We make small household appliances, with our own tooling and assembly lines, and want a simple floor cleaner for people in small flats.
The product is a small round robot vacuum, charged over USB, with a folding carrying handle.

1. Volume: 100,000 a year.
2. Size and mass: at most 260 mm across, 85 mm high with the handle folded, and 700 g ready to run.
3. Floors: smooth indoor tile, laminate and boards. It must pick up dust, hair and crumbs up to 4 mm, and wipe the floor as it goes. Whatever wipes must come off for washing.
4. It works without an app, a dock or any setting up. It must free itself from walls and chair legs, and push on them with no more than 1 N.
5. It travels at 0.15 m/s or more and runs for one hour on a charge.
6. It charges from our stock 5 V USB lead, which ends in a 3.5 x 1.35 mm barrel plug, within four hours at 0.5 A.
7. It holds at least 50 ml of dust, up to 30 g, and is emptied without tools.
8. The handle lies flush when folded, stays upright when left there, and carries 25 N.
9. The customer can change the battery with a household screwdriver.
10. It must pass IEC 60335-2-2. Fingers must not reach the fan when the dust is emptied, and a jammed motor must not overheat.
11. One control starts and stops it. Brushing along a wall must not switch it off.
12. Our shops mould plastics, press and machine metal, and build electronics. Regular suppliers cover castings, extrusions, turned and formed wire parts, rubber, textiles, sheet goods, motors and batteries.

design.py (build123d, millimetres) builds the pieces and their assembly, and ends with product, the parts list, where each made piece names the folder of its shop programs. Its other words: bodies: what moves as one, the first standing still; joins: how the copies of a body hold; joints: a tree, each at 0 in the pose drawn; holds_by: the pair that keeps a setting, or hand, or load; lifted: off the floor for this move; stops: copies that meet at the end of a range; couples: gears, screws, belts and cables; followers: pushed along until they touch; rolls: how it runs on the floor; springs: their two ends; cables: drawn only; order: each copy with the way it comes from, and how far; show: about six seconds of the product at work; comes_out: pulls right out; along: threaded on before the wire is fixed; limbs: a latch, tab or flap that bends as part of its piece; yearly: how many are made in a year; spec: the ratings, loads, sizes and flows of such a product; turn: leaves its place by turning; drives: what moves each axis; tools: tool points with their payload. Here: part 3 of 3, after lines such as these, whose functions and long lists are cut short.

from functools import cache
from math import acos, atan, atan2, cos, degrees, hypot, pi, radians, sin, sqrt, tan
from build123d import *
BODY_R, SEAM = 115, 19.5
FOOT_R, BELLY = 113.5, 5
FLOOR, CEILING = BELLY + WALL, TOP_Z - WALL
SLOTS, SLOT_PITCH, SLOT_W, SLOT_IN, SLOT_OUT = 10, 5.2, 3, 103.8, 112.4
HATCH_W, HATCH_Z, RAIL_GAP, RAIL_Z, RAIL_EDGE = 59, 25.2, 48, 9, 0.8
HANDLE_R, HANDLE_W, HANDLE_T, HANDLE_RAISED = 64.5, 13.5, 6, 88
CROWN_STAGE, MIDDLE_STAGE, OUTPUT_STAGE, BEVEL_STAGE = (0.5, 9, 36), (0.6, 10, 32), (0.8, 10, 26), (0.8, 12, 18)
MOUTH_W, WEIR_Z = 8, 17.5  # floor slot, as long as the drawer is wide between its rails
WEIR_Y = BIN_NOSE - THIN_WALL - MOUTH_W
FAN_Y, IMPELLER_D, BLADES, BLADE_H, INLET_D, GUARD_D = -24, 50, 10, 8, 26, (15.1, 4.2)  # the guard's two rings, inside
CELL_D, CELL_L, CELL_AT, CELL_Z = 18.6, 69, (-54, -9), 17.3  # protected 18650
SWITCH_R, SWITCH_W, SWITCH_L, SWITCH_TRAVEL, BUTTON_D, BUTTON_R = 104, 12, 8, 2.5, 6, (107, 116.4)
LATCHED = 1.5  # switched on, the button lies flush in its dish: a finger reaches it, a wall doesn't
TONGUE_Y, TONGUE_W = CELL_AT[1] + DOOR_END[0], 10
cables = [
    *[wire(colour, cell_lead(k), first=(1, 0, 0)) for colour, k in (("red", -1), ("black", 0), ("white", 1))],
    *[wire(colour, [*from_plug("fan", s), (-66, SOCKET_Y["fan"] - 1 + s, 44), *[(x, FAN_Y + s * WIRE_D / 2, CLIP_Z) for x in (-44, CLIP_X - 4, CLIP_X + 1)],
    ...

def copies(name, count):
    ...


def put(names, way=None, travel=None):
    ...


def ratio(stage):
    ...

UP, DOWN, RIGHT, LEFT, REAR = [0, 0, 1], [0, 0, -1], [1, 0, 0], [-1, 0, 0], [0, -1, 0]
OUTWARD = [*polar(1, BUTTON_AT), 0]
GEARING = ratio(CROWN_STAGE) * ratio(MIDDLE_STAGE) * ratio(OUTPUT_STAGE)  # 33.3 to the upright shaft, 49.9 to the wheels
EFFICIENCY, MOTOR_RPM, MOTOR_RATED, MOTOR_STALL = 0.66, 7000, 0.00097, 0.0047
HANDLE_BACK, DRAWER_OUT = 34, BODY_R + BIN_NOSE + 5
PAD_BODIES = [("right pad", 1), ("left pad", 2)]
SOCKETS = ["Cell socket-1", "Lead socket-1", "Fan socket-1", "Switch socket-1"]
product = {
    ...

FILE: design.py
    "drives": [
        # One motor serves swivel and wheels. Behind the 12:18 bevel pair the wheels get 29 mN m (140 stalled) at 140 rpm, which is 0.2 m/s.
        {"joint": "upright shaft", "by": ["Drive motor-1", "Drive rotor-1"], "rated": round(MOTOR_RATED * GEARING * EFFICIENCY, 3),
         "peak": round(MOTOR_STALL * GEARING * EFFICIENCY, 2), "speed": round(6 * MOTOR_RPM / GEARING)},
        # The fan moves some 2.4 l/s, which is 7.5 m/s in the floor slot, and takes the motor's rated torque at 9000 rpm.
        {"joint": "fan", "by": ["Fan motor-1", "Fan rotor-1"], "rated": 0.0013, "peak": 0.0068, "speed": 6 * 9000},
    ],
    "tools": [{"on": "Dust bin-1", "at": [0, WEIR_Y + MOUTH_W / 2, BELLY], "payload_kg": 0.03}],
    "cables": cables,
    "order": [
        {"group": "shaft", "steps": [put("Upright shaft-1"), put("Bevel pinion-1", UP, 36)]},
        {"group": "free wheel", "steps": [put("Free wheel-1"), put("Tyre-2", LEFT, 8)]},
        {"group": "drive wheel", "steps": [put("Drive wheel-1"), put("Tyre-1", RIGHT, 8)]},
        {"group": "axle", "steps": [put("Axle-1"), put("@free wheel", RIGHT, 36), put("Clutch spring-1", RIGHT, 28), put("Bevel gear-1", RIGHT, 18),
                                    put("@drive wheel", RIGHT, 9)]},
        {"group": "drive motor", "steps": [put(["Drive motor-1", "Drive rotor-1"]), put("Motor pinion-1", LEFT, 8)]},
        {"group": "drive", "steps": [
            put("Swivel-1"), put("Thrust washer-1", UP, 10), put("@shaft", DOWN, 50), put("Gearbox-1", UP, 25), put("Output gear-1", UP, 18),
            put("@axle", DOWN, 28), put("Swivel cap-1", DOWN, 15), put(copies("Gear pin", 2), UP, 20), put("Middle gear-1", UP, 18),
            put("Crown gear-1", UP, 14), put("@drive motor", UP, 16), put("Gearbox lid-1", UP, 20), put(copies("Gearbox lid screw", 3), UP, 22)]},
        {"group": "right roller", "steps": [put("Roller-1"), put("Roller pin-1", RIGHT, 18)]},
        {"group": "left roller", "steps": [put("Roller-2"), put("Roller pin-2", LEFT, 18)]},
        {"group": "fan housing", "steps": [put("Fan housing-1"), put("Inlet seal-1", DOWN, 6)]},
        {"group": "fan", "steps": [put("Fan cover-1"), put(["Fan motor-1", "Fan rotor-1"], UP, 20), put("Motor strap-1", UP, 8),
                                   put(copies("Motor screw", 2), UP, 15), put("Impeller-1", DOWN, 10)]},
        {"group": "board", "steps": [put("Board-1"), put(["Charge socket-1", "Charge lamp-1", *SOCKETS], UP, 10)]},
        {"group": "switch", "steps": [put(["Switch-1", "Switch plunger-1"]), put("Button-1", OUTWARD, 6)]},
        {"group": "cell cover", "steps": [put("Cell cover-1"), put("Cell pad-1", UP, 5)]},
        {"group": "shell", "steps": [put("Shell-1"), put("Handle-1", UP, 12)]},
        {"group": "lid", "steps": [put("Bin lid-1"), put("Filter mesh-1", DOWN, 12)]},
        {"group": "drawer", "steps": [put("Dust bin-1"), put("Floor lip-1", DOWN, 6), put("@lid", UP, 10)]},
        *[{"group": name, "steps": [put(f"Pad plate-{k}"), put(f"Hook tape-{k}", DOWN, 5)]} for name, k in PAD_BODIES],
        put("Base-1"), put("@right roller", DOWN, 18), put("@left roller", DOWN, 18), put("@switch", UP, 40), put("Running lamp-1", UP, 40),
        put("@drive", UP, 55), put(copies("Gearbox screw", 3), UP, 40),
        put("@fan housing", UP, 32), put(copies("Fan housing screw", 4), UP, 35), put("@fan", UP, 26), put(copies("Fan cover screw", 3), UP, 35),
        put("@board", UP, 40), put(copies("Board screw", 2), UP, 45),
        put(["Lead plug-1", "Fan plug-1", "Switch plug-1"], UP, 40), put("@shell", UP, 60), put(copies("Case screw", 6), DOWN, 58),
        {"put": ["Cell plug-1"], "path": [[8, 0, 0], [0, 0, -25]]}, put("Cell-1", DOWN, 25),
        {"put": ["@cell cover"], "turn": {"at": [CELL_AT[0], TONGUE_Y, FLOOR], "axis": LEFT, "angle": 20}, "from": [0, 0.8, -0.6], "travel": 15},
        put("Cell cover screw-1", DOWN, 14), put("@drawer", REAR, DRAWER_OUT),
        put(copies("Pad spring", 2), DOWN, 12), put("@right pad", DOWN, 15), put("@left pad", DOWN, 15), put(copies("Cloth pad", 2), DOWN, 8),
    ],
    "show": [
        {"move": {"handle": HANDLE_RAISED}, "seconds": 0.8},
        {"move": {"button": SWITCH_TRAVEL}, "seconds": 0.2},
        {"move": {"button": LATCHED}, "light": True, "seconds": 0.1},
        {"move": {"drive wheel": 1080, "upright shaft": 1080 * ratio(BEVEL_STAGE), "fan": 7200}, "seconds": 1.4, "steady": True},
        {"move": {"upright shaft": 1080 * ratio(BEVEL_STAGE) + 360, "fan": 12600}, "seconds": 1.1, "steady": True},
        {"move": {"drive wheel": 1800, "upright shaft": 1800 * ratio(BEVEL_STAGE) + 360, "fan": 18000}, "seconds": 1, "steady": True},
        {"move": {"button": SWITCH_TRAVEL}, "seconds": 0.1},
        {"move": {"button": 0}, "light": False, "seconds": 0.2},
        {"move": {"drawer": 90}, "seconds": 0.7},
        {"move": {"drawer": 0, "handle": 0}, "seconds": 0.7},
    ],
    "spec": {
        "size": [2 * BODY_R, 2 * BODY_R, None], "grams": 620, "volts": 3.7, "watts": 4, "run_hours": 1,
        "loads": [{"on": "Handle-1", "newtons": 25, "way": UP}],  # four times its weight
        # The air's way is in two parts, with the porous mesh between them: floor slot to filter, and filter to the exhaust
        "flows": [{"of": "air", "bar": 0.003, "in": [0, WEIR_Y + MOUTH_W / 2, BELLY + 1], "out": [0, FAN_Y, SEAM], "bore": 5},
                  {"of": "air", "bar": 0.003, "in": [11, FAN_Y, HATCH_Z + 0.5], "out": [SLOT_PITCH / 2, -108, 65], "bore": 2.5}],
    },
}
